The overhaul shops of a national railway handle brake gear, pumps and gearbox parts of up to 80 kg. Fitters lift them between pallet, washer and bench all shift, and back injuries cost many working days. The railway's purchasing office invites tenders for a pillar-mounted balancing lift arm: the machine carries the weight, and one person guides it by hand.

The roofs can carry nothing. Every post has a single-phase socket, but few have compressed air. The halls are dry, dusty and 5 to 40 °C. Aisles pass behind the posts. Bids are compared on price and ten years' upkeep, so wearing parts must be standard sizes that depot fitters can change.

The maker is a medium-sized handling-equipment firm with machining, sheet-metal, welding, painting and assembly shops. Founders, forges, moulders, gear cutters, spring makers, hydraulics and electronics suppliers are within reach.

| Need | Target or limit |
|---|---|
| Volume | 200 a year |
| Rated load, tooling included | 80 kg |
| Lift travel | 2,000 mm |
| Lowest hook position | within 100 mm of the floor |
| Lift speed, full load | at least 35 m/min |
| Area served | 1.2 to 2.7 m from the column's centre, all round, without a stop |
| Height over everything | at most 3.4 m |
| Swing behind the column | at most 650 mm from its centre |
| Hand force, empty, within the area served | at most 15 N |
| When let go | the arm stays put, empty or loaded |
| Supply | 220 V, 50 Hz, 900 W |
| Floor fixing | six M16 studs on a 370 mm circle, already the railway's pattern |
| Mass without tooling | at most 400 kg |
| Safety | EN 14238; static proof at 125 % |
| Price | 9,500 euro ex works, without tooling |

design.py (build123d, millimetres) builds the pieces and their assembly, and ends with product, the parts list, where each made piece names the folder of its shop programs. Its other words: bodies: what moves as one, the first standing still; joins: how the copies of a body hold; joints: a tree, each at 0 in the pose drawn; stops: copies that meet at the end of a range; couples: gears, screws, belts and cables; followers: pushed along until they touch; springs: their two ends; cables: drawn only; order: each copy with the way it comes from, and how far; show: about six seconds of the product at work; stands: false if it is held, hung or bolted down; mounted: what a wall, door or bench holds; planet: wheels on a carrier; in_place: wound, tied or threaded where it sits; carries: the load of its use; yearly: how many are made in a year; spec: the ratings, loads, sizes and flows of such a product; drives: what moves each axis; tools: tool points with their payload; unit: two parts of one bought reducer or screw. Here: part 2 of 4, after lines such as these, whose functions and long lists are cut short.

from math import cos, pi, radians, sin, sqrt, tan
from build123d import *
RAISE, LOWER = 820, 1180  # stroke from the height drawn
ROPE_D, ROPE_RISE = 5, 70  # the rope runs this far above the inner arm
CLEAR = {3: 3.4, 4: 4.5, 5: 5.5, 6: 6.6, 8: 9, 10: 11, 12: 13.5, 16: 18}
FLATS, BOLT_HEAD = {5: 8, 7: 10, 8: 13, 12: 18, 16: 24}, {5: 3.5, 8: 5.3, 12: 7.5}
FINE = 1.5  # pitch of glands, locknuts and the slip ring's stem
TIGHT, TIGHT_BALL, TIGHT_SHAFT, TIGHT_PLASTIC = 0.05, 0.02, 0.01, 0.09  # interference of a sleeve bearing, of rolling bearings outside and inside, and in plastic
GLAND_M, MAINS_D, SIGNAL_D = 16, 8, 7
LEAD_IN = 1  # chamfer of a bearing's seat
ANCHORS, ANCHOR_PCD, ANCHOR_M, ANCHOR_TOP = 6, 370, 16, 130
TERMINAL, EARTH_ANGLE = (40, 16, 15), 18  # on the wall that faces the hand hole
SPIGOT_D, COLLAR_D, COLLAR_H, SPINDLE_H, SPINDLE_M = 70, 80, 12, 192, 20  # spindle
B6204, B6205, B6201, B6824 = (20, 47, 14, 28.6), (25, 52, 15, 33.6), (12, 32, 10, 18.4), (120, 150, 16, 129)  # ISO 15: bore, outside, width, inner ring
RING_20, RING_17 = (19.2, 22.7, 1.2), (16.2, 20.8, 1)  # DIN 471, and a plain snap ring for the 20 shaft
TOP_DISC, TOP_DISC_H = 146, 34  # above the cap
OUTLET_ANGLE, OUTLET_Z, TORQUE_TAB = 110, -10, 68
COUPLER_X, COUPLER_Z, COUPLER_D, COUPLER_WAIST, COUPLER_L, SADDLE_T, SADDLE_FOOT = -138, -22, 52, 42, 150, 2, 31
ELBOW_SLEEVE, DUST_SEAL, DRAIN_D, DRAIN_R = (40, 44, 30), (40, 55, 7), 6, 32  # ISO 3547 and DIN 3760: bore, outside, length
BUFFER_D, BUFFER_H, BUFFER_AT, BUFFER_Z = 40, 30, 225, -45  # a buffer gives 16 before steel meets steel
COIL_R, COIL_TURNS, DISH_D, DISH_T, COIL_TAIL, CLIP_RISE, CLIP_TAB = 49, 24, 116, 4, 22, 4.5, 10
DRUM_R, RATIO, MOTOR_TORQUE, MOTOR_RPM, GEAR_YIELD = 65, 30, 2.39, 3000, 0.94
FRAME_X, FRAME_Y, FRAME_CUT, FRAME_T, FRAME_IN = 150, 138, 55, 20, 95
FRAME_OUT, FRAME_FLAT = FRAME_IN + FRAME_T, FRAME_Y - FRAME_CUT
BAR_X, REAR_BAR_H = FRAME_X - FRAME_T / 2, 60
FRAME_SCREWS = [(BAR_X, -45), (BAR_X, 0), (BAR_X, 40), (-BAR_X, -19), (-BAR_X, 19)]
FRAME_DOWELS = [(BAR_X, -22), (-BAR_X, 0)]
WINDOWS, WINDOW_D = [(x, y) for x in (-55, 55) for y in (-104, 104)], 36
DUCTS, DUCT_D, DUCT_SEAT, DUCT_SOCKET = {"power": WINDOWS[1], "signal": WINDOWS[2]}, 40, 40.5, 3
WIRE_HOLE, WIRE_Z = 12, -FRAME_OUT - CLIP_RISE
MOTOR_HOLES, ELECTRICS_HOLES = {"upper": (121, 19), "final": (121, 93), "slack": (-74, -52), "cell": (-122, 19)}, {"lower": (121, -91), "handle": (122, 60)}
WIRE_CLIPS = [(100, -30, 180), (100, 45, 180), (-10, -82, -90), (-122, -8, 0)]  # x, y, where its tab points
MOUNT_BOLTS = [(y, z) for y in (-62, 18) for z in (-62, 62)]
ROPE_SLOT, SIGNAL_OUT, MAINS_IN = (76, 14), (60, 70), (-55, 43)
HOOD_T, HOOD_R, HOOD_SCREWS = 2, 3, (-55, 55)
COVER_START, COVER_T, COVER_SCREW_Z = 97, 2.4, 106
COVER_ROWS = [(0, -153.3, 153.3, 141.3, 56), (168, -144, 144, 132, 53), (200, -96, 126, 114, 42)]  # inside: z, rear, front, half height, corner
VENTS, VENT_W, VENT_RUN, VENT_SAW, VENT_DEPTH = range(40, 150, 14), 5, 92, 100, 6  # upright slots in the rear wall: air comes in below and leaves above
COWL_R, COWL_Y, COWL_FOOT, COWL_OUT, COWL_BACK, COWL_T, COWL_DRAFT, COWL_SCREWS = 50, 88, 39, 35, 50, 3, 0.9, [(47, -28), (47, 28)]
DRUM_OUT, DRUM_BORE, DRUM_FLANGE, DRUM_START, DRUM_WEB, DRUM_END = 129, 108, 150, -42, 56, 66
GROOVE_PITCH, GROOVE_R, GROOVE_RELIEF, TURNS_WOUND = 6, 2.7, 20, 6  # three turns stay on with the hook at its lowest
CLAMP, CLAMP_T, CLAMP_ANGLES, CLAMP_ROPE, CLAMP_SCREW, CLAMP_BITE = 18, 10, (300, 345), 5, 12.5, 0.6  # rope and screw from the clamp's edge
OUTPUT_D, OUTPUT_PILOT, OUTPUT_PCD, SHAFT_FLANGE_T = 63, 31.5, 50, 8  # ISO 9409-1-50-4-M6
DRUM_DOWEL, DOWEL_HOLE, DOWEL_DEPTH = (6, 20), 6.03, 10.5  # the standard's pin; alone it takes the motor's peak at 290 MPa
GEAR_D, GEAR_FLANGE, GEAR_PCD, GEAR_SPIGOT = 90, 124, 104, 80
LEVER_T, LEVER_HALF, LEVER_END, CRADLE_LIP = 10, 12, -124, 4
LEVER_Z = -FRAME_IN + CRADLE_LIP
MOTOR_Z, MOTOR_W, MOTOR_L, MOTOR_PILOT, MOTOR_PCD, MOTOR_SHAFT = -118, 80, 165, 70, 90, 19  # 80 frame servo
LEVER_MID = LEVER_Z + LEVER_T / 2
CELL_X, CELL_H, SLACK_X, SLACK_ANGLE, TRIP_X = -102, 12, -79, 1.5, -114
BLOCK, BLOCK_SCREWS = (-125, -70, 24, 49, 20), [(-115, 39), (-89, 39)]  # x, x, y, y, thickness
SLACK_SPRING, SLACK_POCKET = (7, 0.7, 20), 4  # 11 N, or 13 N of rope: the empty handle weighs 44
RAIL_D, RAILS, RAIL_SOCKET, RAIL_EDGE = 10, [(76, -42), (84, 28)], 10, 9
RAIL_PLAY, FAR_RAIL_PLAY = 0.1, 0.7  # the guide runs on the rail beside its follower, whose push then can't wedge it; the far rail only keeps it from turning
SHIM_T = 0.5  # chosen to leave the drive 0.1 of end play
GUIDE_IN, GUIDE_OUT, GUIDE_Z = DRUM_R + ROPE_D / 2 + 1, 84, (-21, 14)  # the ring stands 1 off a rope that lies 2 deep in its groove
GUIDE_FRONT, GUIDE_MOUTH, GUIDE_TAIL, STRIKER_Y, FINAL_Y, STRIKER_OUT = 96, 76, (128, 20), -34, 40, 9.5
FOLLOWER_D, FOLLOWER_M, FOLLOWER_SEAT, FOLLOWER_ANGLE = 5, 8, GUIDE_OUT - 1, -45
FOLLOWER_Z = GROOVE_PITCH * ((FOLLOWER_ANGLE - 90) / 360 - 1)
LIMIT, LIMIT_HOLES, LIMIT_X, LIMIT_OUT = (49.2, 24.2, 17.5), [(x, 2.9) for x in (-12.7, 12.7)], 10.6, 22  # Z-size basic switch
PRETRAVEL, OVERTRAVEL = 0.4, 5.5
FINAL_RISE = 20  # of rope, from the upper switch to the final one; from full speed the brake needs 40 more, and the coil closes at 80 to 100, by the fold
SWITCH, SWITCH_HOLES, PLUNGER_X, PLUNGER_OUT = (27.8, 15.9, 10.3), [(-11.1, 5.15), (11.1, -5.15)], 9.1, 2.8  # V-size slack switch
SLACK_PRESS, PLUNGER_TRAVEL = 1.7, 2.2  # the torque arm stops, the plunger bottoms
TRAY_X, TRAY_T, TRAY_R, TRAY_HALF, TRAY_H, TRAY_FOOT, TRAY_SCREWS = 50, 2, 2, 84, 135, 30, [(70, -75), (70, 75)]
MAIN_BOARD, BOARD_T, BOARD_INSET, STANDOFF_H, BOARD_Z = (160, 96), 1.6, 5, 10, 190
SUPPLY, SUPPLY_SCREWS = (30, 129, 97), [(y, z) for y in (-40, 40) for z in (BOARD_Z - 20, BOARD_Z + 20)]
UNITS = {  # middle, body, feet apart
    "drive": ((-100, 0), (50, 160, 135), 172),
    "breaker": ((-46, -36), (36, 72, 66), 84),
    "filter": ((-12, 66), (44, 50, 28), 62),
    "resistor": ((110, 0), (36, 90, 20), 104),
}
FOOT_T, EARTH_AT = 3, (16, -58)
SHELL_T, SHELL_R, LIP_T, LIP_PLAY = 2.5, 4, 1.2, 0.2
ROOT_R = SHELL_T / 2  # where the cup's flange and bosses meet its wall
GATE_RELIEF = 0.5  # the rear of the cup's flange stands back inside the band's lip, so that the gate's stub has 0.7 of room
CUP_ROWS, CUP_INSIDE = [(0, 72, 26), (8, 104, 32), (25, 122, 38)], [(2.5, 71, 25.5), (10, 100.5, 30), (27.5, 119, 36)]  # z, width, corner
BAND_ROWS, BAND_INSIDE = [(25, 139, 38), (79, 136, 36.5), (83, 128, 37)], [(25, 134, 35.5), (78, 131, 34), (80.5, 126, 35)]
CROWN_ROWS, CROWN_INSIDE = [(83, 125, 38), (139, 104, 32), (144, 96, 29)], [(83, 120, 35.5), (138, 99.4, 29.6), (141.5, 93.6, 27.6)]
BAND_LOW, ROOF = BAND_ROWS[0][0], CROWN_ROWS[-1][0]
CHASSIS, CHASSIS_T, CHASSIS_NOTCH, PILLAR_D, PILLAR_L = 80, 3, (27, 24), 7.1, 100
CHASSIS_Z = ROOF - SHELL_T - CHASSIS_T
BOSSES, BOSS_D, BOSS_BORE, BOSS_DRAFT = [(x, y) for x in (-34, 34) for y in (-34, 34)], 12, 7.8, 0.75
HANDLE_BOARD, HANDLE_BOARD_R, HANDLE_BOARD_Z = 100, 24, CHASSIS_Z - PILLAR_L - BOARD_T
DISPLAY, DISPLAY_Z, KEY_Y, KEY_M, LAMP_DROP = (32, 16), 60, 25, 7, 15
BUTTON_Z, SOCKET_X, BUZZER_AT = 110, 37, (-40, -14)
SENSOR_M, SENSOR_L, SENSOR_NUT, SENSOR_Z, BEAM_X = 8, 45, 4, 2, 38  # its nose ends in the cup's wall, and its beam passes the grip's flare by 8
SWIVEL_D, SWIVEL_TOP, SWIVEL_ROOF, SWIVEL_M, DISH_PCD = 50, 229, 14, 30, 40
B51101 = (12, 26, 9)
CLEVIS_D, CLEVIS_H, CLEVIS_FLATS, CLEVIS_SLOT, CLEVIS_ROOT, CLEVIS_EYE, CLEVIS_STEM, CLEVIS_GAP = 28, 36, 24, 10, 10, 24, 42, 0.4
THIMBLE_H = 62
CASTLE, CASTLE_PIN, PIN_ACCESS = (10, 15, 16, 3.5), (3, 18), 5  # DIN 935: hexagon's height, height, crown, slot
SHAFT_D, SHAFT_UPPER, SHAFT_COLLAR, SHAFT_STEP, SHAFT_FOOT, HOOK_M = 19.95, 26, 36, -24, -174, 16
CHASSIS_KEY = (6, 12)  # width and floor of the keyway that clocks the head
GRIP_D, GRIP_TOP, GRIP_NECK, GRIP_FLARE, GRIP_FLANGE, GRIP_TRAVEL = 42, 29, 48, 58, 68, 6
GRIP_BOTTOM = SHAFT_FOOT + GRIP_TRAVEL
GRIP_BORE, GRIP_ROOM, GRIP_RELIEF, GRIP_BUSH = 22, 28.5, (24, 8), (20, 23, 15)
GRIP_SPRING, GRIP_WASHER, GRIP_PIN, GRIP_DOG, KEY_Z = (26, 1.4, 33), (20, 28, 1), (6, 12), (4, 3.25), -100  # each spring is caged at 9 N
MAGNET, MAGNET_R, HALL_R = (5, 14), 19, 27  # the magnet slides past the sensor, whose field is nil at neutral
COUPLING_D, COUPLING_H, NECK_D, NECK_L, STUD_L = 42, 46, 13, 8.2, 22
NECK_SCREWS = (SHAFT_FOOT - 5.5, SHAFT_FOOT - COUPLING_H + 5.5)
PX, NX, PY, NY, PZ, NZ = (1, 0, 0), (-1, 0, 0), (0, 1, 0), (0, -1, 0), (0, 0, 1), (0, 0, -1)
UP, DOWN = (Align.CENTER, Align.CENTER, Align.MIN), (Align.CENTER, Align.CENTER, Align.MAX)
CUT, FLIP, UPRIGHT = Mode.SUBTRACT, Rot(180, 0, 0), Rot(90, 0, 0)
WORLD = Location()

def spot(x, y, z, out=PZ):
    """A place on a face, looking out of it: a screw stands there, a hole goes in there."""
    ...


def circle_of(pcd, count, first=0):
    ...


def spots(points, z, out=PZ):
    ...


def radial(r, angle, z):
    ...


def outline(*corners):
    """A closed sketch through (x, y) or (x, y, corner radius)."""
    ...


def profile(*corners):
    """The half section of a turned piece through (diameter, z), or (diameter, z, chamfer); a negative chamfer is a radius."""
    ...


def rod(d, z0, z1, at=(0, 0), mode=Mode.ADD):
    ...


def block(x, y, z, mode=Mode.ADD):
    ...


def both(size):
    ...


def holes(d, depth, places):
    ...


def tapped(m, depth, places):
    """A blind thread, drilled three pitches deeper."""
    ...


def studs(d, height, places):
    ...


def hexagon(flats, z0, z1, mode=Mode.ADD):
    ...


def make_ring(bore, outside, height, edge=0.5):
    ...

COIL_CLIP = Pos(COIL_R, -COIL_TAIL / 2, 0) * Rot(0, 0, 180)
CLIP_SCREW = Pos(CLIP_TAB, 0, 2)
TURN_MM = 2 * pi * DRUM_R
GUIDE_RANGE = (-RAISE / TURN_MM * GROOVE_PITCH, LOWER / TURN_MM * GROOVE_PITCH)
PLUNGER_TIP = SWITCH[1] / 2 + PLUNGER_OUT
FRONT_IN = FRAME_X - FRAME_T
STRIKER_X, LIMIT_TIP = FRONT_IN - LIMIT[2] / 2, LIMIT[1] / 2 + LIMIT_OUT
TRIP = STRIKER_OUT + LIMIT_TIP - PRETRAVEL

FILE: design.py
LIMITS = {
    "upper": Location(Plane((FRONT_IN, STRIKER_Y + LIMIT_X, GUIDE_Z[0] + GUIDE_RANGE[0] - TRIP), x_dir=NY, z_dir=NX)),
    "lower": Location(Plane((FRONT_IN, STRIKER_Y - LIMIT_X, GUIDE_Z[1] + GUIDE_RANGE[1] + TRIP), x_dir=PY, z_dir=NX)),
    "final": Location(Plane((FRONT_IN, FINAL_Y + LIMIT_X, GUIDE_Z[0] - (RAISE + FINAL_RISE) / TURN_MM * GROOVE_PITCH - TRIP), x_dir=NY, z_dir=NX)),
}
LIMIT_SPOTS = [place * Pos(x, y, 0) for place in LIMITS.values() for x, y in LIMIT_HOLES]
SLACK_SWITCH = Location(Plane((TRIP_X + PLUNGER_X, -LEVER_HALF + TRIP_X * tan(radians(SLACK_ANGLE)) - PLUNGER_TIP + SLACK_PRESS, SWITCH[2] - FRAME_IN), x_dir=NX, z_dir=NZ))
SLACK_SPOTS = [SLACK_SWITCH * Pos(x, y, SWITCH[2]) * FLIP for x, y in SWITCH_HOLES]
SLACK_STOP = (SLACK_X, SLACK_X * tan(radians(SLACK_ANGLE)) - (LEVER_HALF + 3) / cos(radians(SLACK_ANGLE)))
COVER_SCREWS = [(x, side * FRAME_Y, (0, side, 0)) for side in (-1, 1) for x in (-80, 80)] + [(-FRAME_X, y, NX) for y in (-60, 60)]
UNIT_SCREWS = {name: [(x, y + side * apart / 2) for side in (-1, 1)] for name, ((x, y), _, apart) in UNITS.items()}
DRUM_SCREWS, GEAR_SCREWS, MOTOR_SCREWS = circle_of(OUTPUT_PCD, 4, 45), circle_of(GEAR_PCD, 4), circle_of(MOTOR_PCD, 4, 45)
DOWEL_AT = spot(OUTPUT_PCD / 2, 0, DRUM_WEB)
FRAME_CLIPS = [Pos(x, y, -FRAME_OUT) * Rot(0, 0, angle) * FLIP for x, y, angle in WIRE_CLIPS]
HOOD_SPOTS = [spot(-FRAME_X - HOOD_T, REAR_BAR_H / 4, z, NX) for z in HOOD_SCREWS]


def octagon(rear, front, half, cut, radius):
    return outline(*[(x, y, radius) for x, y in ((front, cut - half), (front, half - cut), (front - cut, half), (rear + cut, half), (rear, half - cut), (rear, cut - half), (rear + cut, -half), (front - cut, -half))])


def frame_side(side, bearing, shoulder, wires, shim=0):
    """What both sides of the frame share; side is +1 toward the electrics. The seat is H7: the outer ring, whose load stands still, slides in by hand."""
    inside, outside = side * FRAME_IN, side * FRAME_OUT
    extrude(Pos(0, 0, min(inside, outside)) * octagon(-FRAME_X, FRAME_X, FRAME_Y, FRAME_CUT, 6), FRAME_T)
    rod(bearing[1], inside, inside + side * (bearing[2] + shim), mode=CUT)
    with Locations(spot(0, 0, inside, (0, 0, side))):
        Cone(bearing[1] / 2 + LEAD_IN, bearing[1] / 2, LEAD_IN, align=UP, mode=CUT)
    rod(bearing[1] - shoulder, inside, outside, mode=CUT)
    holes(WINDOW_D, FRAME_T, spots(WINDOWS, outside, (0, 0, side)))
    holes(DUCT_SEAT, DUCT_SOCKET, spots(DUCTS.values(), inside, (0, 0, -side)))
    holes(WIRE_HOLE, FRAME_T, spots(wires.values(), outside, (0, 0, side)))
    holes(CLEAR[6], FRAME_T, spots(FRAME_SCREWS, outside, (0, 0, side)))
    holes(6, FRAME_T, spots(FRAME_DOWELS, outside, (0, 0, side)))
    holes(RAIL_D, RAIL_SOCKET, spots(RAILS, inside, (0, 0, -side)))
    tapped(4, 9, [spot(x, y, side * COVER_SCREW_Z, out) for x, y, out in COVER_SCREWS])


def make_electrics_side():
    with BuildPart() as part:
        frame_side(1, B6205, 6, ELECTRICS_HOLES, SHIM_T)
        tapped(4, 10, spots([*sum(UNIT_SCREWS.values(), []), *TRAY_SCREWS, EARTH_AT], FRAME_OUT))
    return part.part


def make_motor_side():
    with BuildPart() as part:
        frame_side(-1, B6824, 7, MOTOR_HOLES)
        holes(CLEAR[6], FRAME_T, spots(BLOCK_SCREWS, -FRAME_IN))
        holes(6, FRAME_T, [spot(*SLACK_STOP, -FRAME_IN)])
        tapped(3, 8, SLACK_SPOTS)
        tapped(4, 7, [place * Pos(CLIP_TAB, 0, 0) for place in FRAME_CLIPS])
    return part.part


DUCT_L = 2 * (FRAME_IN + DUCT_SOCKET) - 1


def make_cable_duct():
    """Shut in between the frame's sides, it takes the wires past the drum."""
    return make_sleeve(WINDOW_D, DUCT_D, DUCT_L)


def bar_ends(x):
    for side in (-1, 1):
        tapped(6, 12, [spot(a, b, side * FRAME_IN, (0, 0, side)) for a, b in FRAME_SCREWS if a == x])
        holes(6, 12, [spot(a, b, side * FRAME_IN, (0, 0, side)) for a, b in FRAME_DOWELS if a == x])


def make_frame_front():
    with BuildPart() as part:
        block((FRONT_IN, FRAME_X), both(2 * FRAME_FLAT - 1), (-FRAME_IN, FRAME_IN))
        with BuildSketch(Plane.YZ.offset(FRONT_IN)):
            with Locations((DRUM_R, 0)):
                SlotOverall(*ROPE_SLOT, rotation=90)
        extrude(amount=FRAME_T, mode=CUT)
        bar_ends(BAR_X)
        holes(12, FRAME_T, [spot(FRAME_X, y, z, PX) for y, z in MOUNT_BOLTS])
        holes(GLAND_M, FRAME_T, [spot(FRAME_X, *SIGNAL_OUT, PX)])
        tapped(4, 10, [spot(FRAME_X, y, z, PX) for y, z in COWL_SCREWS])
        tapped(4, 10, LIMIT_SPOTS)
    return part.part


def make_frame_bar():
    with BuildPart() as part:
        block((-FRAME_X, -FRONT_IN), both(REAR_BAR_H), (-FRAME_IN, FRAME_IN))
        bar_ends(-BAR_X)
        tapped(4, 10, [turn * p * Pos(0, 0, -HOOD_T) for turn in (WORLD, FLIP) for p in HOOD_SPOTS])
    return part.part


def hood_line(grow):
    """Seam, two corners at the rear, one at the front and the lip, this far outside the frame."""
    shift = grow * tan(pi / 8)
    x, y, a, b = FRAME_X + grow, FRAME_Y + grow, FRAME_X - FRAME_CUT + shift, FRAME_FLAT + shift
    lip = (FRAME_X - 2 + grow * sqrt(0.5), FRAME_FLAT + 2 + grow * sqrt(0.5))
    return [(-x, 0.5), (-x, b, HOOD_R + grow), (-a, y, HOOD_R + grow), (a, y, HOOD_R + grow), lip]


def make_hood():
    with BuildPart() as part:
        extrude(outline(*hood_line(0), *hood_line(HOOD_T)[::-1]), FRAME_OUT, both=True)
        holes(CLEAR[4], HOOD_T, HOOD_SPOTS)
        holes(CLEAR[5], HOOD_T, [spot(x, y, side * COVER_SCREW_Z, out) * Pos(0, 0, HOOD_T) for x, y, out in COVER_SCREWS if y > 0 for side in (-1, 1)])
    return part.part


def make_bottom_hood():
    with BuildPart() as part:
        add(make_hood())
        holes(GLAND_M + 0.4, HOOD_T, [spot(MAINS_IN[0], FRAME_Y + HOOD_T, -MAINS_IN[1], PY)])
    return part.part


def cover_sections(grow=0, rows=COVER_ROWS):
    """The cover's inside, or a skin this far outside it."""
    lift = [0] * (len(rows) - 2) + [0.45 * grow, grow]
    wide = [grow] * (len(rows) - 1) + [0.55 * grow]
    return [Pos(0, 0, z + up) * octagon(rear - w, front + w, half + w, cut + w * 0.586, 8 + w) for (z, rear, front, half, cut), up, w in zip(rows, lift, wide)]


COVER_GAP = COVER_ROWS[0][3] - FRAME_Y + COVER_T - 0.28
COVER_SPOTS = [spot(x, y, COVER_SCREW_Z - COVER_START, out) * Pos(0, 0, COVER_GAP) for x, y, out in COVER_SCREWS]
COVER_LEAN = (COVER_ROWS[1][1] - COVER_ROWS[0][1]) / COVER_ROWS[1][0]
VENT_POINTS = [(COVER_ROWS[0][1] + COVER_LEAN * z - COVER_T + VENT_DEPTH - VENT_SAW / 2, z) for z in VENTS]


def make_hoist_cover():
    with BuildPart() as part:
        loft(cover_sections(COVER_T), ruled=True)
        loft(cover_sections(), ruled=True, mode=CUT)
        holes(CLEAR[4], 8, [p * Pos(0, 0, 2) for p in COVER_SPOTS])
        for x, z in VENT_POINTS:
            with BuildSketch(Plane.XY.offset(z)):
                with Locations((x, 0)):
                    SlotCenterToCenter(VENT_RUN, VENT_SAW, rotation=90)
            extrude(amount=VENT_W, mode=CUT)
    return part.part


def cowl_section(out):
    """An arch this far from the frame's front, where it is thickest."""
    draft = abs(out) * tan(radians(COWL_DRAFT))
    outer, inner, foot = COWL_R - draft, COWL_R - COWL_T - 0.4 + draft, COWL_FOOT + draft
    with BuildSketch(Plane.YZ.offset(FRAME_X + out)) as sketch:
        with BuildLine():
            for r in (outer, inner):
                ThreePointArc((COWL_Y, r), (COWL_Y + r, 0), (COWL_Y, -r))
            for side in (-1, 1):
                Polyline((COWL_Y, side * outer), (foot, side * outer), (foot, side * inner), (COWL_Y, side * inner))
        make_face()
    return sketch.sketch.face()


def make_rope_cowl():
    with BuildPart() as part:
        loft([cowl_section(out) for out in (-COWL_BACK, 0, COWL_OUT)], ruled=True)
        block((FRAME_X, FRAME_X + COWL_T), (COWL_FOOT + 1, FRAME_FLAT), both(2 * COWL_R - COWL_T))
        fillet(part.edges(Select.NEW).group_by(Axis.X)[-1], COWL_T / 2)  # where the web meets the walls
        extrude(outline((0, 0), (FRAME_X, 0), (FRAME_X, FRAME_FLAT + 3.4), (0, FRAME_X + FRAME_FLAT + 3.4)), 2 * COWL_R, both=True, mode=CUT)
        with BuildSketch(Plane.YZ.offset(FRAME_X)):
            with Locations((DRUM_R, 0)):
                SlotOverall(*ROPE_SLOT, rotation=90)
        extrude(amount=COWL_T, mode=CUT)
        holes(CLEAR[4], COWL_T, [spot(FRAME_X + COWL_T, y, z, PX) for y, z in COWL_SCREWS])
    return part.part


GROOVE_ROOT = DRUM_R - ROPE_D / 2
GROOVE_END = DRUM_WEB - GROOVE_RELIEF
RELIEF_R, CLAMP_Z = GROOVE_ROOT - 0.5, DRUM_WEB - CLAMP - 0.5
CLAMPS = [Rot(0, 0, a) * Location(Plane((RELIEF_R, 0, CLAMP_Z), x_dir=PZ, z_dir=PX)) for a in CLAMP_ANGLES]


def make_drum_blank():
    root = 2 * RELIEF_R
    with BuildPart() as part:
        revolve(profile((DRUM_BORE, DRUM_START, 1), (DRUM_OUT, DRUM_START, 2.5), (DRUM_OUT, GROOVE_END), (root, GROOVE_END), (root, DRUM_WEB), (DRUM_FLANGE, DRUM_WEB, 0.5),
                        (DRUM_FLANGE, DRUM_END, 0.5), (OUTPUT_PILOT, DRUM_END, 0.5), (OUTPUT_PILOT, DRUM_WEB), (DRUM_BORE, DRUM_WEB)))
    return part.part


def make_drum():
    first = DRUM_START - 1.25 * GROOVE_PITCH
    path = Helix(GROOVE_PITCH, GROOVE_PITCH, GROOVE_ROOT + GROOVE_R, mode=Mode.PRIVATE)
    turn = Solid.sweep(Plane.XZ * Face(Wire.make_circle(GROOVE_R, Plane((GROOVE_ROOT + GROOVE_R, 0, 0)))), path, is_frenet=True)
    with BuildPart() as part:
        add(make_drum_blank())
        for k in range(round((GROOVE_END - first) / GROOVE_PITCH) + 1):
            lead = Pos(0, 0, first + k * GROOVE_PITCH) * turn
            add(lead if k < round((GROOVE_END - first) / GROOVE_PITCH) else lead & Pos(0, 0, DRUM_WEB - 1) * Box(DRUM_FLANGE, DRUM_FLANGE, 2 * GROOVE_RELIEF, align=DOWN, mode=Mode.PRIVATE), mode=CUT)
        holes(CLEAR[6], DRUM_END - DRUM_WEB, spots(DRUM_SCREWS, DRUM_END))
        holes(DOWEL_HOLE, DRUM_END - DRUM_WEB, [DOWEL_AT * FLIP])
        holes(6, 10, [place * Pos(CLAMP_SCREW, 0, 0) for place in CLAMPS])
    return part.part


def make_rope_clamp():
    """Two of them hold 1.6 kN at a friction of 0.1; behind three dead turns the motor's peak pulls with 0.43."""
    with BuildPart() as part:
        block((0, CLAMP), both(CLAMP), (0, CLAMP_T))
        with BuildSketch(Plane.XZ):
            with Locations((CLAMP_ROPE, -CLAMP_BITE)):
                SlotOverall(2 * ROPE_D, ROPE_D, rotation=90)
        extrude(amount=CLAMP, both=True, mode=CUT)
        holes(CLEAR[6], CLAMP_T, [spot(CLAMP_SCREW, 0, CLAMP_T)])
    return part.part


def make_drum_shaft():
    nose, back, end, pilot = DRUM_WEB - 4, DRUM_END + SHAFT_FLANGE_T, FRAME_IN + B6205[2], OUTPUT_PILOT - 0.03
    seat = B6205[0] + TIGHT_SHAFT
    with BuildPart() as part:
        revolve(profile((0, nose), (pilot, nose, 0.8), (pilot, DRUM_END), (OUTPUT_D, DRUM_END), (OUTPUT_D, back, 0.5), (32, back, -2), (32, FRAME_IN, 0.5), (seat, FRAME_IN), (seat, end, 0.8), (0, end)))
        holes(CLEAR[6], SHAFT_FLANGE_T, spots(DRUM_SCREWS, back))
    return part.part


def make_cradle():
    """Steel, like the thin ring on it: the motor's heat leaves the fit as it is, and the bearing swings freely."""
    seat = B6824[0] + TIGHT_SHAFT
    with BuildPart() as part:
        revolve(profile((MOTOR_PILOT, MOTOR_Z, 0.5), (seat, MOTOR_Z, 1), (seat, -FRAME_IN), (seat + 8, -FRAME_IN), (seat + 8, LEVER_Z, 0.5), (GEAR_SPIGOT, LEVER_Z, 0.5), (GEAR_SPIGOT, LEVER_Z - 5), (MOTOR_PILOT, LEVER_Z - 5)))
        tapped(6, 14, spots(GEAR_SCREWS, LEVER_Z) + spots(MOTOR_SCREWS, MOTOR_Z, NZ))
    return part.part


def make_torque_arm():
    with BuildPart() as part:
        with BuildSketch() as sketch:
            Circle(GEAR_FLANGE / 2)
            Rectangle(-LEVER_END, 2 * LEVER_HALF, align=(Align.MAX, Align.CENTER))
            fillet([v for v in sketch.vertices() if v.X < 0 and abs(abs(v.Y) - LEVER_HALF) < 0.01], 4)
            Circle(GEAR_SPIGOT / 2 + 0.15, mode=CUT)
        extrude(amount=LEVER_T)
        holes(CLEAR[6], LEVER_T, spots(GEAR_SCREWS, LEVER_T))
        holes(SLACK_SPRING[0] + 0.5, SLACK_POCKET, [spot(SLACK_X, LEVER_HALF, LEVER_T / 2, PY)])
    return part.part


def make_cell_block():
    with BuildPart() as part:
        block(BLOCK[:2], BLOCK[2:4], (-FRAME_IN, BLOCK[4] - FRAME_IN))
        tapped(6, 12, spots(BLOCK_SCREWS, -FRAME_IN, NZ))
        tapped(5, 8, [spot(CELL_X, BLOCK[2], LEVER_MID, NY)])
        holes(SLACK_SPRING[0] + 0.5, SLACK_POCKET, [spot(SLACK_X, BLOCK[2], LEVER_MID, NY)])
    return part.part


RAIL_L = 2 * (FRAME_IN + RAIL_SOCKET) - 0.4


def make_guide_rail():
    with BuildPart() as part:
        revolve(profile((0, -RAIL_L / 2), (RAIL_D - 0.03, -RAIL_L / 2, 0.8), (RAIL_D - 0.03, RAIL_L / 2, 0.8), (0, RAIL_L / 2)))
    return part.part


FOLLOWER_AT, FOLLOWER_L = radial(FOLLOWER_SEAT, FOLLOWER_ANGLE, FOLLOWER_Z), FOLLOWER_SEAT - GROOVE_ROOT - 0.15
FOLLOWER_THREAD = (GUIDE_IN + 0.5 - FOLLOWER_SEAT, -2)


def make_rope_guide():
    """A ring round the drum: it keeps a slack rope in the groove, and leads it off through the eye in its corner. Its two tails carry the strikers.
    To change the rope: bottom hood off, follower out, and the guide slides clear of the dead turns; the new rope comes through the eye, and out of the mouth's open side to its clamps."""
    (low, high), (tail, wide), front = GUIDE_Z, GUIDE_TAIL, GUIDE_FRONT
    foot, neck, chin, brow = RAILS[0][1] - RAIL_EDGE, STRIKER_Y + wide / 2, FINAL_Y - wide / 2, FINAL_Y + wide / 2
    with BuildPart() as part:
        with BuildSketch(Plane.XY.offset(low)) as sketch:
            Circle(GUIDE_OUT)
            with PolarLocations(FOLLOWER_SEAT, 1, FOLLOWER_ANGLE):
                Rectangle(2, 27, align=(Align.MIN, Align.CENTER), mode=CUT)
            add(outline((0, foot), (tail, foot, 3), (tail, neck, 3), (front, neck, 8), (front, chin, 8), (tail, chin, 3), (tail, brow, 3), (front, brow, 8), (front, GUIDE_OUT, 8), (0, GUIDE_OUT)))
            fillet(sketch.vertices().sort_by_distance((GUIDE_IN, foot, 0))[0], 8)
            Circle(GUIDE_IN, mode=CUT)
            add(outline((0, 0), (GUIDE_IN, 0), (GUIDE_IN, GUIDE_MOUTH, 6.5), (GUIDE_IN / 2, GUIDE_MOUTH, 20), (0, GUIDE_IN)), mode=CUT)
        extrude(amount=high - low)
        holes(RAIL_D + RAIL_PLAY, high - low, [spot(*RAILS[0], high)])
        holes(RAIL_D + FAR_RAIL_PLAY, high - low, [spot(*RAILS[1], high)])
        holes(5, high - low, spots([(STRIKER_X, STRIKER_Y), (STRIKER_X, FINAL_Y)], high))
        holes(ROPE_D + 2, front - GUIDE_IN + 1, [spot(front, DRUM_R, 0, PX)])
        holes(FOLLOWER_M, FOLLOWER_SEAT - GUIDE_IN + 1, [FOLLOWER_AT])
    return part.part


def make_groove_follower():
    """A screw with a round nose; its head sets the nose's depth in the groove."""
    m, (start, neck) = FOLLOWER_M, FOLLOWER_THREAD
    with BuildPart() as part:
        revolve(profile((0, -FOLLOWER_L), (FOLLOWER_D, -FOLLOWER_L, -2.3), (FOLLOWER_D, start), (m, start, 0.8), (m, neck), (m - 2, neck), (m - 2, 0), (0, 0)))
        hexagon(FLATS[m], 0, BOLT_HEAD[m])
    return part.part


BOARD_AT = Location(Plane((TRAY_X + TRAY_T - STANDOFF_H, 0, BOARD_Z), x_dir=PY, z_dir=NX))
BOARD_HOLES = [(a * (MAIN_BOARD[0] / 2 - BOARD_INSET), b * (MAIN_BOARD[1] / 2 - BOARD_INSET)) for a in (-1, 1) for b in (-1, 1)]
STANDOFFS = [BOARD_AT * Pos(x, y, -STANDOFF_H) for x, y in BOARD_HOLES]
SUPPLY_SPOTS = [spot(TRAY_X, y, z, NX) for y, z in SUPPLY_SCREWS]


def make_tray():
    x, z, t = TRAY_X, FRAME_OUT, TRAY_T
    with BuildPart() as part:
        extrude(Plane.XZ * outline((x, z, TRAY_R + t), (x + TRAY_FOOT, z), (x + TRAY_FOOT, z + t), (x + t, z + t, TRAY_R), (x + t, z + TRAY_H), (x, z + TRAY_H)), TRAY_HALF, both=True)
        holes(CLEAR[4], t, spots(TRAY_SCREWS, z + t))
        holes(CLEAR[3], t, SUPPLY_SPOTS)
        holes(4.2, t, [p * FLIP for p in STANDOFFS])
    return part.part


def make_main_board():
    with BuildPart() as part:
        with BuildSketch():
            RectangleRounded(*MAIN_BOARD, 3)
            with Locations(*BOARD_HOLES):
                Circle(1.6, mode=CUT)
        extrude(amount=BOARD_T)
    return part.part


# ---------------------------------------------------------------- handle
def square(z, width, corner):
    with BuildSketch(Plane.XY.offset(z)) as sketch:
        RectangleRounded(width, width, corner)
    return sketch.sketch.face()


def stack(rows, radius, rounded):
    """A solid through rounded squares, with the edges of some rows blended."""
    with BuildPart() as part:
        loft([square(*row) for row in rows], ruled=True)
        fillet([e for e in part.edges() if any(abs(e.center().Z - rows[k][0]) < 0.01 for k in rounded)], radius)
    return part.part


def on_wall(rows, z, angle=0):
    """A place on a shell's sloping side, looking out of it."""
    (z0, w0, _), (z1, w1, _) = rows[:2]
    lean = (w0 - w1) / 2 / (z1 - z0)
    return Rot(0, 0, angle) * Location(Plane((w0 / 2 - lean * (z - z0), 0, z), x_dir=PY, z_dir=(1, 0, lean)))


def widened(row, by):
    z, width, corner = row
    return square(z, width + 2 * by, corner + by)

def drafted(d, low, top, mode=Mode.ADD):
    """A cone at each of the cup's bosses; d is its size at the top."""
    with Locations(*[(x, y, low) for x, y in BOSSES]):
        Cone(d / 2 + (top - low) * tan(radians(BOSS_DRAFT)), d / 2, top - low, align=UP, mode=mode)


BOSS_SEAT, PILLAR_FOOT = HANDLE_BOARD_Z - SHELL_T, HANDLE_BOARD_Z + BOARD_T


CUP_TOP, CUP_RIM = CUP_INSIDE[-1][0], BAND_INSIDE[0][1] / 2 + LIP_T - LIP_PLAY


def rim_at(part, z):
    """The edges round the wide opening of the flat face at that height."""
    face = max((f for f in part.faces().filter_by(Plane.XY) if abs(f.center().Z - z) < 0.01), key=lambda f: f.area)
    return max(face.inner_wires(), key=lambda w: w.length).edges()


def make_cup_core():
    with BuildPart() as part:
        add(stack(CUP_INSIDE, SHELL_R - SHELL_T, (0, 1)))
        drafted(BOSS_D, 0, HANDLE_BOARD_Z, CUT)
        fillet([e for e in part.edges(Select.NEW) if e.bounding_box().max.Z < CUP_TOP / 2], ROOT_R)
    return part.part


def make_handle_cup():
    with BuildPart() as part:
        add(stack(CUP_ROWS, SHELL_R, (0, 1)))
        extrude(widened(BAND_INSIDE[0], LIP_T - LIP_PLAY), SHELL_T)
        fillet(rim_at(part, BAND_LOW), ROOT_R)
        add(make_cup_core(), mode=CUT)
        fillet(rim_at(part, CUP_TOP), ROOT_R + SHELL_T)
        block((-CUP_RIM, GATE_RELIEF - CUP_RIM), both(2 * CUP_RIM), (BAND_LOW, CUP_TOP), CUT)
        drafted(BOSS_D, CUP_TOP, HANDLE_BOARD_Z)
        drafted(BOSS_BORE, 0, BOSS_SEAT, CUT)
        holes(CLEAR[4], SHELL_T, spots(BOSSES, HANDLE_BOARD_Z))
        rod(GRIP_NECK + 1.5, 0, SHELL_T, mode=CUT)
        rod(SENSOR_M + 1, 0, BAND_LOW, (BEAM_X, 0), CUT)  # for the hand sensor's nose
        rod(6, 0, BAND_LOW, BUZZER_AT, CUT)  # sound hole
    return part.part


PANEL = on_wall(BAND_ROWS, DISPLAY_Z)
KEYS, LAMP = [PANEL * Pos(y, 0, 0) for y in (-KEY_Y, KEY_Y)], PANEL * Pos(0, -LAMP_DROP, 0)


def make_band_core():
    with BuildPart() as part:
        add(stack(BAND_INSIDE, SHELL_R - SHELL_T, (1,)))
        extrude(widened(BAND_INSIDE[0], LIP_T), SHELL_T)
    return part.part


def make_handle_band():
    with BuildPart() as part:
        add(stack(BAND_ROWS, SHELL_R, (1,)))
        add(make_band_core(), mode=CUT)
        extrude(widened(CROWN_INSIDE[0], LIP_T + LIP_PLAY), -SHELL_T, mode=CUT)
        with Locations(PANEL.position):
            Box(3 * SHELL_T, DISPLAY[0] + 0.4, DISPLAY[1] + 0.4, mode=CUT)
        for d, places in ((KEY_M + 0.3, KEYS), (5.2, [LAMP])):
            holes(d, 3 * SHELL_T, [Pos(1, 0, 0) * spot(*place.position, PX) for place in places])
    return part.part


STOP_AT, TOOL_AT, COIL_AT = on_wall(CROWN_ROWS, BUTTON_Z), on_wall(CROWN_ROWS, BUTTON_Z, -90), spot(SOCKET_X, 0, ROOF)
WALL_HOLES = [(STOP_AT, 16.2), (TOOL_AT, 12.2)]


def make_crown_core():
    return stack(CROWN_INSIDE, SHELL_R - SHELL_T, (1, 2))


def make_crown_moulding():
    with BuildPart() as part:
        add(stack(CROWN_ROWS, SHELL_R, (1, 2)))
        extrude(square(*CROWN_ROWS[0]), LIP_T)
        add(make_crown_core(), mode=CUT)
        extrude(widened(CROWN_INSIDE[0], LIP_T) - square(*CROWN_INSIDE[0]), -SHELL_T, dir=PZ)
        holes(12.2, SHELL_T, [COIL_AT])
        holes(SWIVEL_D + 0.6, SHELL_T, [spot(0, 0, ROOF)])
        holes(CLEAR[4], SHELL_T, spots(BOSSES, ROOF))
    return part.part


def make_handle_crown():
    with BuildPart() as part:
        add(make_crown_moulding())
        for place, d in WALL_HOLES:
            holes(d, 2 * SHELL_T, [place])
    return part.part


def make_handle_board():
    with BuildPart() as part:
        with BuildSketch():
            RectangleRounded(HANDLE_BOARD, HANDLE_BOARD, HANDLE_BOARD_R)
            Circle(SHAFT_UPPER / 2 + 1, mode=CUT)
            with Locations(*BOSSES):
                Circle(2.15, mode=CUT)
            with Locations((BEAM_X, 0)):
                Circle(SENSOR_M / 2 + 0.1, mode=CUT)
        extrude(amount=BOARD_T)
    return part.part


def make_chassis():
    with BuildPart() as part:
        with BuildSketch():
            RectangleRounded(CHASSIS, CHASSIS, 6)
            Circle(SWIVEL_M / 2 + 0.1, mode=CUT)
            with Locations((-CHASSIS_KEY[1] - 0.4, 0)):
                Rectangle(5, CHASSIS_KEY[0] - 0.2, align=(Align.MAX, Align.CENTER))
            with Locations((CHASSIS / 2, 0)):
                RectangleRounded(CHASSIS - 2 * CHASSIS_NOTCH[0], CHASSIS_NOTCH[1], 3, mode=CUT)
            with Locations(*BOSSES):
                Circle(CLEAR[4] / 2, mode=CUT)
        extrude(amount=CHASSIS_T)
    return part.part


SWIVEL_FOOT, THRUST_TOP = ROOF - SHELL_T, SWIVEL_TOP - SWIVEL_ROOF
SWIVEL_THREAD, SHAFT_THREAD, FOOT_THREAD = (SWIVEL_FOOT, SWIVEL_FOOT + 22), (SWIVEL_FOOT + 3, SWIVEL_FOOT + 18), (SHAFT_FOOT - STUD_L, SHAFT_FOOT - NECK_L)
DISH_SCREWS = circle_of(DISH_PCD, 3, 60)
LOCK_AT = spot(0, SWIVEL_D / 2, SWIVEL_FOOT + 11, PY)
NUT_TOP = THRUST_TOP - B51101[2]
NUT_PIN_Z = NUT_TOP - CASTLE[0] - 2


def make_swivel_housing():
    core, seat, stem = SWIVEL_M - FINE, B51101[1] + 0.1, B51101[0] + 0.2
    with BuildPart() as part:
        revolve(profile((SWIVEL_M, SWIVEL_FOOT), (SWIVEL_D, SWIVEL_FOOT, 0.5), (SWIVEL_D, SWIVEL_TOP, 0.5), (stem, SWIVEL_TOP), (stem, THRUST_TOP), (seat, THRUST_TOP),
                        (seat, THRUST_TOP - 4), (core, THRUST_TOP - 4), (core, SWIVEL_THREAD[1]), (SWIVEL_M, SWIVEL_THREAD[1])))
        tapped(4, 8, spots(DISH_SCREWS, SWIVEL_TOP))
        holes(5, 12, [LOCK_AT])
        holes(PIN_ACCESS, SWIVEL_D, [spot(0, SWIVEL_D / 2, NUT_PIN_Z, PY)])  # the nut's pin is driven and inspected here
    return part.part


def make_coil_dish():
    screw = (COIL_CLIP * CLIP_SCREW).position
    with BuildPart() as part:
        with BuildSketch():
            Circle(DISH_D / 2)
            Circle(CLEVIS_D / 2 + 0.5, mode=CUT)
            with Locations(*DISH_SCREWS):
                Circle(CLEAR[4] / 2, mode=CUT)
        extrude(amount=DISH_T)
        holes(4, DISH_T, [spot(screw.X, screw.Y, DISH_T)])
    return part.part


CLEVIS_THREAD = (-CLEVIS_STEM, -SWIVEL_ROOF - B51101[2] + 1)


def make_clevis_blank():
    stem = B51101[0]
    with BuildPart() as part:
        revolve(profile((0, -CLEVIS_STEM), (stem, -CLEVIS_STEM, 1.2), (stem, 0), (CLEVIS_D, 0), (CLEVIS_D, CLEVIS_H, 1), (0, CLEVIS_H)))
    return part.part


def make_rope_clevis():
    with BuildPart() as part:
        add(make_clevis_blank())
        block(both(CLEVIS_D), both(CLEVIS_SLOT), (CLEVIS_ROOT, CLEVIS_H), CUT)
        for side in (-1, 1):
            block(both(CLEVIS_D), (side * CLEVIS_FLATS / 2, side * CLEVIS_D), (CLEVIS_ROOT, CLEVIS_H), CUT)
        holes(8.2, CLEVIS_FLATS, [spot(0, CLEVIS_FLATS / 2, CLEVIS_EYE, PY)])
        holes(CASTLE_PIN[0], B51101[0], [spot(0, B51101[0] / 2, NUT_PIN_Z - SWIVEL_TOP - CLEVIS_GAP, PY)])
    return part.part


KEYWAY = (GRIP_DOG[0] + 0.2, GRIP_DOG[0] + 2.2 + 2 * GRIP_TRAVEL, 3.5)  # width, length, depth: the dog only keeps the grip from turning
GRIP_SEATS = (SHAFT_FOOT + GRIP_SPRING[2] + GRIP_WASHER[2], SHAFT_STEP - GRIP_SPRING[2] - GRIP_WASHER[2])
SHAFT_PILOT = SWIVEL_FOOT - 0.5
SHAFT_GROOVES = [(GRIP_SEATS[0], GRIP_SEATS[0] + RING_20[2]), (GRIP_SEATS[1] - RING_20[2], GRIP_SEATS[1])]


def make_load_shaft():
    """Both keyways lie in one line, so that the chassis holds the Hall sensor beside the grip's magnet."""
    (tip, neck), (relief, top), pilot = FOOT_THREAD, SHAFT_THREAD, SHAFT_PILOT
    grooves = [c for low, high in SHAFT_GROOVES for c in ((SHAFT_D, low), (RING_20[0], low), (RING_20[0], high), (SHAFT_D, high))]
    with BuildPart() as part:
        revolve(profile((0, tip), (HOOK_M, tip, 1.4), (HOOK_M, neck), (NECK_D, neck), (NECK_D, SHAFT_FOOT), (SHAFT_D, SHAFT_FOOT, 0.8), *grooves, (SHAFT_D, SHAFT_STEP), (SHAFT_UPPER, SHAFT_STEP), (SHAFT_UPPER, CHASSIS_Z - 8),
                        (SHAFT_COLLAR, CHASSIS_Z - 8, 0.5), (SHAFT_COLLAR, CHASSIS_Z), (SWIVEL_M, CHASSIS_Z), (SWIVEL_M, pilot), (SWIVEL_M - 2.4, pilot), (SWIVEL_M - 2.4, relief), (SWIVEL_M, relief), (SWIVEL_M, top, 1.2), (0, top)))
        with BuildSketch(Plane.YZ.offset(-SHAFT_D / 2)):
            with Locations((0, KEY_Z)):
                SlotOverall(KEYWAY[1], KEYWAY[0], rotation=90)
        extrude(amount=KEYWAY[2], mode=CUT)
        with BuildSketch(Plane.YZ.offset(-CHASSIS_KEY[1])):
            with Locations((0, top)):
                SlotCenterToCenter(2 * (top - CHASSIS_Z), CHASSIS_KEY[0], rotation=90)
        extrude(amount=-SHAFT_COLLAR / 2, mode=CUT)
    return part.part


GRIP_BUSHES = (GRIP_SEATS[0] + GRIP_RELIEF[1], GRIP_SEATS[1] - GRIP_RELIEF[1] - GRIP_BUSH[2])


def make_grip():
    """At neutral both spring washers rest on the shaft's snap rings; the grip's shoulders lift one or the other."""
    (low, high), (a, b), relief, seat, length = GRIP_SEATS, GRIP_BUSHES, GRIP_RELIEF[0], GRIP_BUSH[1] - TIGHT_PLASTIC, GRIP_BUSH[2]
    with BuildPart() as part:
        revolve(profile((GRIP_ROOM, GRIP_BOTTOM, 0.5), (GRIP_FLANGE, GRIP_BOTTOM, 1), (GRIP_FLANGE, GRIP_BOTTOM + 6), (GRIP_D, GRIP_BOTTOM + 14, -8), (GRIP_D, -30, -15), (GRIP_FLARE, -16), (GRIP_FLARE, -GRIP_TRAVEL),
                        (GRIP_NECK, -GRIP_TRAVEL), (GRIP_NECK, GRIP_TOP, 1), (GRIP_ROOM, GRIP_TOP, 0.5), (GRIP_ROOM, high), (relief, high), (relief, b + length), (seat, b + length), (seat, b), (GRIP_BORE, b),
                        (GRIP_BORE, a + length), (seat, a + length), (seat, a), (relief, a), (relief, low), (GRIP_ROOM, low)))
        holes(MAGNET[0] + 0.1, MAGNET[1], [spot(-MAGNET_R, 0, GRIP_TOP)])
        holes(GRIP_PIN[0], GRIP_D / 2, [spot(-GRIP_D / 2, 0, KEY_Z, NX)])
    return part.part


def make_hook_coupling():
    """A set screw stands in the neck behind each thread: at whatever angle they tighten, neither can unscrew."""
    with BuildPart() as part:
        revolve(profile((HOOK_M, SHAFT_FOOT - COUPLING_H), (COUPLING_D, SHAFT_FOOT - COUPLING_H, 2), (COUPLING_D, SHAFT_FOOT, 1), (HOOK_M, SHAFT_FOOT)))
        holes(5, COUPLING_D / 2, [spot(0, COUPLING_D / 2, z, PY) for z in NECK_SCREWS])
    return part.part


# ---------------------------------------------------------------- standard parts
def make_screw(kind, m, length):
    """ISO4762 cap, ISO7380 button, ISO4026 set screw, ISO4017 or DIN6921 hexagon bolt."""
    key = {3: 2.5, 4: 3, 5: 4, 6: 5, 8: 6, 10: 8, 12: 10}[m]
    with BuildPart() as part:
        revolve(profile((0, -length), (m, -length, min(0.12 * m, 0.6)), (m, 0), (0, 0)))
        if kind == "ISO4762":
            revolve(profile((0, 0), (d := {3: 5.5, 4: 7, 5: 8.5, 6: 10, 8: 13, 12: 18}[m], 0), (d, m, 0.1 * m), (0, m)))
            hexagon(key, 0.45 * m, m, CUT)
        elif kind == "ISO7380":
            revolve(profile((0, 0), (d := {3: 5.7, 4: 7.6, 6: 10.5, 10: 17.5}[m], 0), (d, 0.1 * m), (0.8 * d, 0.38 * m), (0.5 * d, 0.55 * m), (0, 0.55 * m)))
            hexagon(0.62 * m, 0.2 * m, m, CUT)
        elif kind == "ISO4026":
            hexagon(m / 2, -0.4 * length, 0, CUT)
        elif kind == "ISO4017":
            hexagon(FLATS[m], 0, BOLT_HEAD[m])
        else:
            revolve(profile((0, 0), (2.2 * m, 0), (2.2 * m, 0.15 * m), (1.4 * m, 0.3 * m), (0, 0.3 * m)))
            hexagon(1.5 * m, 0.15 * m, 0.9 * m)
    return part.part


def make_nut(m, height, collar=0):
    with BuildPart() as part:
        hexagon(FLATS[m], 0, height)
        if collar:
            rod(1.4 * m, height, height + collar)
        rod(m, 0, height + collar, mode=CUT)
    return part.part


def make_castle_nut():
    body, height, crown, slot = CASTLE
    with BuildPart() as part:
        add(make_nut(12, body))
        add(Pos(0, 0, body) * make_sleeve(12, crown, height - body))
        with Locations((0, 0, body)):
            for angle in (30, 90, 150):
                Box(2 * crown, slot, height, rotation=(0, 0, angle), align=UP, mode=CUT)
    return part.part


def make_dog_screw():
    """Its tip lies at z = 0."""
    (m, length), (d, dog) = GRIP_PIN, GRIP_DOG
    with BuildPart() as part:
        revolve(profile((0, 0), (d, 0, 0.3), (d, dog), (m, dog, 0.6), (m, length), (0, length)))
        hexagon(m / 2, length - 3.5, length, CUT)
    return part.part


def make_sleeve(bore, outside, height):
    """A washer, seal, insert, standoff or coil spring."""
    with BuildPart() as part:
        rod(outside, 0, height)
        rod(bore, 0, height, mode=CUT)
    return part.part


def make_elbow_sleeve():
    """An ISO 3547 wrapped bush is sold oversize. Its H7 seat closes it to its nominal bore, and the lining is never reamed."""
    bore, outside, length = ELBOW_SLEEVE
    return make_sleeve(bore + TIGHT, outside + TIGHT, length)


def make_spring(outside, wire, fitted):
    return make_sleeve(outside - 2 * wire, outside, fitted)


def make_circlip(groove, edge, thickness):
    with BuildPart() as part:
        add(make_sleeve(min(groove, edge), max(groove, edge), thickness))
        block((0, groove), both(groove / 6), (0, thickness), CUT)
    return part.part


def make_dowel(d, length):
    with BuildPart() as part:
        revolve(profile((0, 0), (d, 0, min(0.1 * d, 0.6)), (d, length, min(0.1 * d, 0.6)), (0, length)))
    return part.part


def make_anchor_stud():
    with BuildPart() as part:
        revolve(profile((0, -ANCHOR_TOP), (ANCHOR_M, -ANCHOR_TOP, 0.6), (ANCHOR_M, 0), (0, 0)))
    return part.part


def make_inner_ring(bore, outside, width, land):
    return make_sleeve(bore, land, width)


def make_outer_ring(bore, outside, width, land):
    with BuildPart() as part:
        race = outside - land + bore
        revolve(profile((race, 0), (outside, 0, 0.3), (outside, width, 0.3), (race, width), (race, width - 0.5), (land + 0.1, width - 0.5), (land + 0.1, 0.5), (race, 0.5)))
    return part.part


def make_spherical_inner(bore, outside, width, land):
    """With its rollers and seals, which fill the outer ring's spherical raceway."""
    with BuildPart() as part:
        with Locations((0, 0, width / 2)):
            Sphere(0.44 * outside)
        rod(outside, 0.5, width - 0.5, mode=Mode.INTERSECT)
        rod(land, 0, width)
        rod(bore, 0, width, mode=CUT)
    return part.part


def make_spherical_outer(bore, outside, width, land):
    with BuildPart() as part:
        add(make_ring(bore, outside, width, 0.3))
        with Locations((0, 0, width / 2)):
            Sphere(0.44 * outside + 0.03, mode=CUT)
    return part.part


def make_locknut(m, outside, height):
    with BuildPart() as part:
        revolve(profile((m, 0), (outside - 9, 0), (outside, 2.5), (outside, height), (m, height)))
        with PolarLocations(outside / 2, 4):
            Box(5, 6, 2 * height + 2, mode=CUT)
    return part.part


def make_gland():
    with BuildPart() as part:
        revolve(profile((0, -8), (GLAND_M, -8), (GLAND_M, 0), (15.2, 0), (15.2, 5.5), (21.2, 5.5), (21.2, 19), (15.2, 25), (0, 25)))
        hexagon(19, 0, 3.5)
        rod(MAINS_D + 0.6, -8, 25, mode=CUT)
    return part.part


def make_clip():
    with BuildPart() as part:
        with BuildSketch(Plane.XZ):
            with Locations((0, CLIP_RISE)):
                Circle(CLIP_RISE)
            Rectangle(CLIP_TAB + 5, 2, align=Align.MIN)
            with Locations((0, CLIP_RISE)):
                Circle(SIGNAL_D / 2, mode=CUT)
        extrude(amount=5, both=True)
        holes(CLEAR[4], 2, [CLIP_SCREW])
    return part.part


def make_buffer():
    with BuildPart() as part:
        revolve(profile((0, -10), (8, -10), (8, 0), (BUFFER_D, 0), (BUFFER_D - 3, BUFFER_H, -3), (0, BUFFER_H)))
    return part.part


# ---------------------------------------------------------------- bought units, to their catalogue sizes
def make_slip_ring_core():
    with BuildPart() as part:
        rod(SPINDLE_M, -14, 0)
        hexagon(27, 0, 6)
        rod(24, 6, 64.5)
        hexagon(19, 64.5, 74)
        rod(12, -14, 20, mode=CUT)
    return part.part


TAB_FOOT = TOP_DISC + TOP_DISC_H - SPINDLE_H


def make_slip_ring_case():
    with BuildPart() as part:
        revolve(profile((24.1, 6.05), (60, 6.05, 2), (60, 64, 2), (24.1, 64)))
        extrude(Plane.XZ * outline((29, 14), (TORQUE_TAB - 10, 14), (TORQUE_TAB - 10, TAB_FOOT + 2), (TORQUE_TAB + 8, TAB_FOOT + 2), (TORQUE_TAB + 8, TAB_FOOT), (TORQUE_TAB - 12, TAB_FOOT), (TORQUE_TAB - 12, 12), (29, 12)), 8, both=True)
        holes(CLEAR[5], 2, [spot(TORQUE_TAB, 0, TAB_FOOT + 2)])
    return part.part


def make_terminal_block():
    length, width, height = TERMINAL
    with BuildPart() as part:
        block(both(length), both(width), (0, height))
        holes(CLEAR[4], height, [spot(0, 0, height)])
        holes(3, 4, spots([(x * length / 3, y * width / 3.5) for x in (-1, 1) for y in (-1, 0, 1)], height))
    return part.part


SADDLE_SCREWS = [spot(x, SADDLE_T - COUPLER_D / 2, 0, PY) for x in (-SADDLE_FOOT, SADDLE_FOOT)]


def make_mains_coupler():
    with BuildPart() as part:
        half = [(0, COUPLER_L / 2), (22, COUPLER_L / 2), (26, COUPLER_L / 2 - 14), (46, COUPLER_L / 2 - 18), (COUPLER_D, 20), (COUPLER_D, 8), (COUPLER_WAIST, 8)]
        revolve(profile(*half, *[(d, -z) for d, z in half[::-1]]))
    return part.part


def make_saddle():
    r, foot = COUPLER_WAIST / 2, -COUPLER_D / 2
    with BuildPart() as part:
        with BuildSketch():
            Circle(r + SADDLE_T)
            Rectangle(2 * (r + SADDLE_T), -foot, align=(Align.CENTER, Align.MAX))
            with Locations((0, foot)):
                Rectangle(2 * SADDLE_FOOT + 12, SADDLE_T, align=(Align.CENTER, Align.MIN))
            Circle(r, mode=CUT)
            Rectangle(2 * r, -foot, align=(Align.CENTER, Align.MAX), mode=CUT)
        extrude(amount=7.95, both=True)
        holes(CLEAR[4], SADDLE_T, SADDLE_SCREWS)
    return part.part


GEAR_NOSE, GEAR_BACK, GEAR_FACE = DRUM_WEB - 8, LEVER_Z + LEVER_T, LEVER_Z + LEVER_T + 10
SHAFT_TIP = MOTOR_Z + 35


def make_reducer_housing():
    with BuildPart() as part:
        revolve(profile((35.1, LEVER_Z - 4), (GEAR_SPIGOT - 0.03, LEVER_Z - 4, 0.5), (GEAR_SPIGOT - 0.03, GEAR_BACK), (GEAR_FLANGE, GEAR_BACK), (GEAR_FLANGE, GEAR_FACE, 1), (GEAR_D, GEAR_FACE), (GEAR_D, GEAR_NOSE, 2),
                        (OUTPUT_D + 0.1, GEAR_NOSE), (OUTPUT_D + 0.1, 10), (12.1, 10), (12.1, 0.05), (20.1, 0.05), (20.1, -10.05), (12.1, -10.05), (12.1, SHAFT_TIP + 5.05), (35.1, SHAFT_TIP + 5.05)))
        holes(CLEAR[6], 10, spots(GEAR_SCREWS, GEAR_FACE))
    return part.part


def make_reducer_output():
    with BuildPart() as part:
        rod(OUTPUT_D, 10.05, DRUM_WEB)
        holes(OUTPUT_PILOT, 6, [spot(0, 0, DRUM_WEB)])
        holes(6, 14, spots(DRUM_SCREWS, DRUM_WEB))
        holes(DRUM_DOWEL[0] - 0.01, DOWEL_DEPTH, [DOWEL_AT])
    return part.part


def make_reducer_input():
    with BuildPart() as part:
        rod(35, MOTOR_Z + 6, SHAFT_TIP + 5)
        rod(12, SHAFT_TIP, 9.5)
        rod(20, -10, 0)
        rod(MOTOR_SHAFT, MOTOR_Z, SHAFT_TIP + 1, mode=CUT)
        block((0, 12.3), both(6), (MOTOR_Z, SHAFT_TIP + 1), CUT)
    return part.part


MOTOR_PLUGS = {"power": -150, "brake": -215, "encoder": -262}


def make_motor_stator():
    with BuildPart() as part:
        with BuildSketch(Plane.XY.offset(MOTOR_Z)):
            RectangleRounded(MOTOR_W, MOTOR_W, 6)
        extrude(amount=-MOTOR_L)
        holes(20, MOTOR_L - 8, spots(circle_of(MOTOR_PCD + 6, 4, 45), MOTOR_Z - 8))
        rod(MOTOR_PILOT - 0.03, MOTOR_Z, MOTOR_Z + 3)
        rod(MOTOR_SHAFT + 0.1, MOTOR_Z - 20, MOTOR_Z + 3, mode=CUT)
        rod(44, MOTOR_Z - 90, MOTOR_Z - 20, mode=CUT)
        holes(CLEAR[6], 8, spots(MOTOR_SCREWS, MOTOR_Z))
        for z in MOTOR_PLUGS.values():
            block((-14, 14), (MOTOR_W / 2, MOTOR_W / 2 + 16), (z - 11, z + 11))
    return part.part


def make_motor_rotor():
    with BuildPart() as part:
        rod(MOTOR_SHAFT, MOTOR_Z - 21, SHAFT_TIP)
        rod(43.9, MOTOR_Z - 89.95, MOTOR_Z - 20.05)
        block((0, 12), both(6), (MOTOR_Z + 7, SHAFT_TIP - 3))  # DIN 6885 key, 6 x 6 x 25
    return part.part


def make_load_cell():
    with BuildPart() as part:
        revolve(profile((0, -6), (5, -6), (5, 0), (16, 0), (16, CELL_H - 2, 0.5), (4, CELL_H - 2), (3, CELL_H), (0, CELL_H)))
    return part.part


LIMIT_NOSE = spot(LIMIT_X, LIMIT[1] / 2, LIMIT[2] / 2, PY)


def make_limit_body():
    with BuildPart() as part:
        block(both(LIMIT[0]), both(LIMIT[1]), (0, LIMIT[2]))
        block((-LIMIT[0] / 2 - 5, 0), (-8, 2), (4, LIMIT[2] - 4))
        studs(12, 13, [LIMIT_NOSE])
        holes(8.1, 13, [LIMIT_NOSE * Pos(0, 0, 13)])
        holes(4.2, LIMIT[2], spots(LIMIT_HOLES, LIMIT[2]))
    return part.part


def make_limit_plunger():
    stroke = PRETRAVEL + OVERTRAVEL
    with BuildPart() as part:
        studs(8, LIMIT_OUT - stroke, [LIMIT_NOSE * Pos(0, 0, stroke)])
    return part.part


def make_switch_body():
    with BuildPart() as part:
        block(both(SWITCH[0]), both(SWITCH[1]), (0, SWITCH[2]))
        holes(3.2, SWITCH[2], spots(SWITCH_HOLES, SWITCH[2]))
        holes(3.1, 5, [spot(PLUNGER_X, SWITCH[1] / 2, SWITCH[2] / 2, PY)])
        for y in (-5, -1):
            block((-SWITCH[0] / 2 - 5, -SWITCH[0] / 2), (y, y + 0.8), (2.6, 7.4))
    return part.part


def make_switch_plunger():
    with BuildPart() as part:
        studs(3, PLUNGER_OUT + 2.6, [spot(PLUNGER_X, SWITCH[1] / 2 - 2.6, SWITCH[2] / 2, PY)])
    return part.part


def unit_body(name):
    _, (width, length, height), apart = UNITS[name]
    block(both(width), both(length), (0, height))
    block(both(width / 2), both(apart + 9), (0, FOOT_T))
    holes(CLEAR[4], FOOT_T, [spot(0, side * apart / 2, FOOT_T) for side in (-1, 1)])
    return width, length, height


DRIVE_PLUGS = {"mains": -62, "resistor": -38, "control": -8, "motor": 26, "encoder": 58}


def make_servo_drive():
    with BuildPart() as part:
        width, length, height = unit_body("drive")
        for y in DRIVE_PLUGS.values():
            block((-2, 14), (y - 10, y + 10), (height, height + 6))
        for k in range(1, 12):
            block((-width / 2, 8 - width / 2), both(length), (10 * k, 10 * k + 6), CUT)
    return part.part


def make_breaker():
    with BuildPart() as part:
        width, length, height = unit_body("breaker")
        for side in (-1, 1):
            block(both(width), (side * 22.5, side * length), (height - 18, height), CUT)
        block(both(width - 4), (0, 8), (height, height + 8))
    return part.part


def make_filter():
    with BuildPart() as part:
        unit_body("filter")
    return part.part


def make_resistor():
    with BuildPart() as part:
        width, length, height = unit_body("resistor")
        for x in (-12, -4, 4, 12):
            block((x - 2, x + 2), both(length), (height - 3, height), CUT)
    return part.part


def make_supply():
    x, (t, length, width) = TRAY_X + TRAY_T, SUPPLY
    with BuildPart() as part:
        block((x, x + t), both(length), (BOARD_Z - width / 2, BOARD_Z + width / 2))
        block((x + 18, x + t), (length / 2 - 14, length / 2), (BOARD_Z - width / 2, BOARD_Z + width / 2), CUT)
        holes(3, 5, [p * Pos(0, 0, -TRAY_T) for p in SUPPLY_SPOTS])
    return part.part


def make_thimble():
    with BuildPart() as part:
        with BuildSketch(Plane.XZ):
            Circle(12)
            add(outline((-11.5, 3), (11.5, 3), (5, 34), (-5, 34)))
            Circle(4.1, mode=CUT)
        extrude(amount=CLEVIS_SLOT / 2 - 0.3, both=True)
        with BuildSketch(Plane.XY.offset(34)):
            SlotOverall(16, 10)
        extrude(amount=THIMBLE_H - 34)
    return part.part


def make_thrust_race():
    return make_sleeve(B51101[0] + 0.4, B51101[1], 3)


def make_thrust_balls():
    return make_sleeve(B51101[0], B51101[1] - 0.6, B51101[2] - 3)


def make_stop_switch():
    with BuildPart() as part:
        revolve(profile((0, -30), (15, -30), (15, -18), (16, -18), (16, 0), (22, 0), (20, 6), (10.1, 6), (10.1, -4), (0, -4)))
    return part.part


def make_stop_button():
    with BuildPart() as part:
        revolve(profile((0, -1), (10, -1), (10, 10), (26, 10), (26, 19, -4), (0, 21)))
    return part.part


def make_socket(stem=12, length=14):
    """IEC 61076-2-101, M12."""
    with BuildPart() as part:
        rod(stem, -length, 0)
        rod(12, 0, 12)
        hexagon(stem + 3, 0, 3)
        rod(8.2, 4, 12, mode=CUT)
    return part.part


def make_socket_cap():
    with BuildPart() as part:
        revolve(profile((12, 4), (15, 4), (15, 14, 1), (0, 14), (0, 12), (12, 12)))
    return part.part


PLUG_TAIL = (0, -26, 24)


def make_plug():
    with BuildPart() as part:
        revolve(profile((12, 4), (15, 4), (15, 16), (13, 16), (13, 32, 2), (0, 32), (0, 12), (12, 12)))
        studs(11, -PLUG_TAIL[1], [spot(0, 0, PLUG_TAIL[2], NY)])
    return part.part


def make_display():
    width, height = DISPLAY
    with BuildPart() as part:
        block(both(width + 5), both(height + 5), (0, 1.5))
        block(both(width), both(height), (-12, 0))
        for side in (-1, 1):
            block((side * (width / 2 - 2), side * (width / 2 - 1)), both(height), (-12, -1), CUT)
            extrude(Plane.XZ * outline((side * width / 2, -SHELL_T - 0.05), (side * (width / 2 + 0.7), -SHELL_T - 0.05), (side * width / 2, -SHELL_T - 4)), 4, both=True)
    return part.part
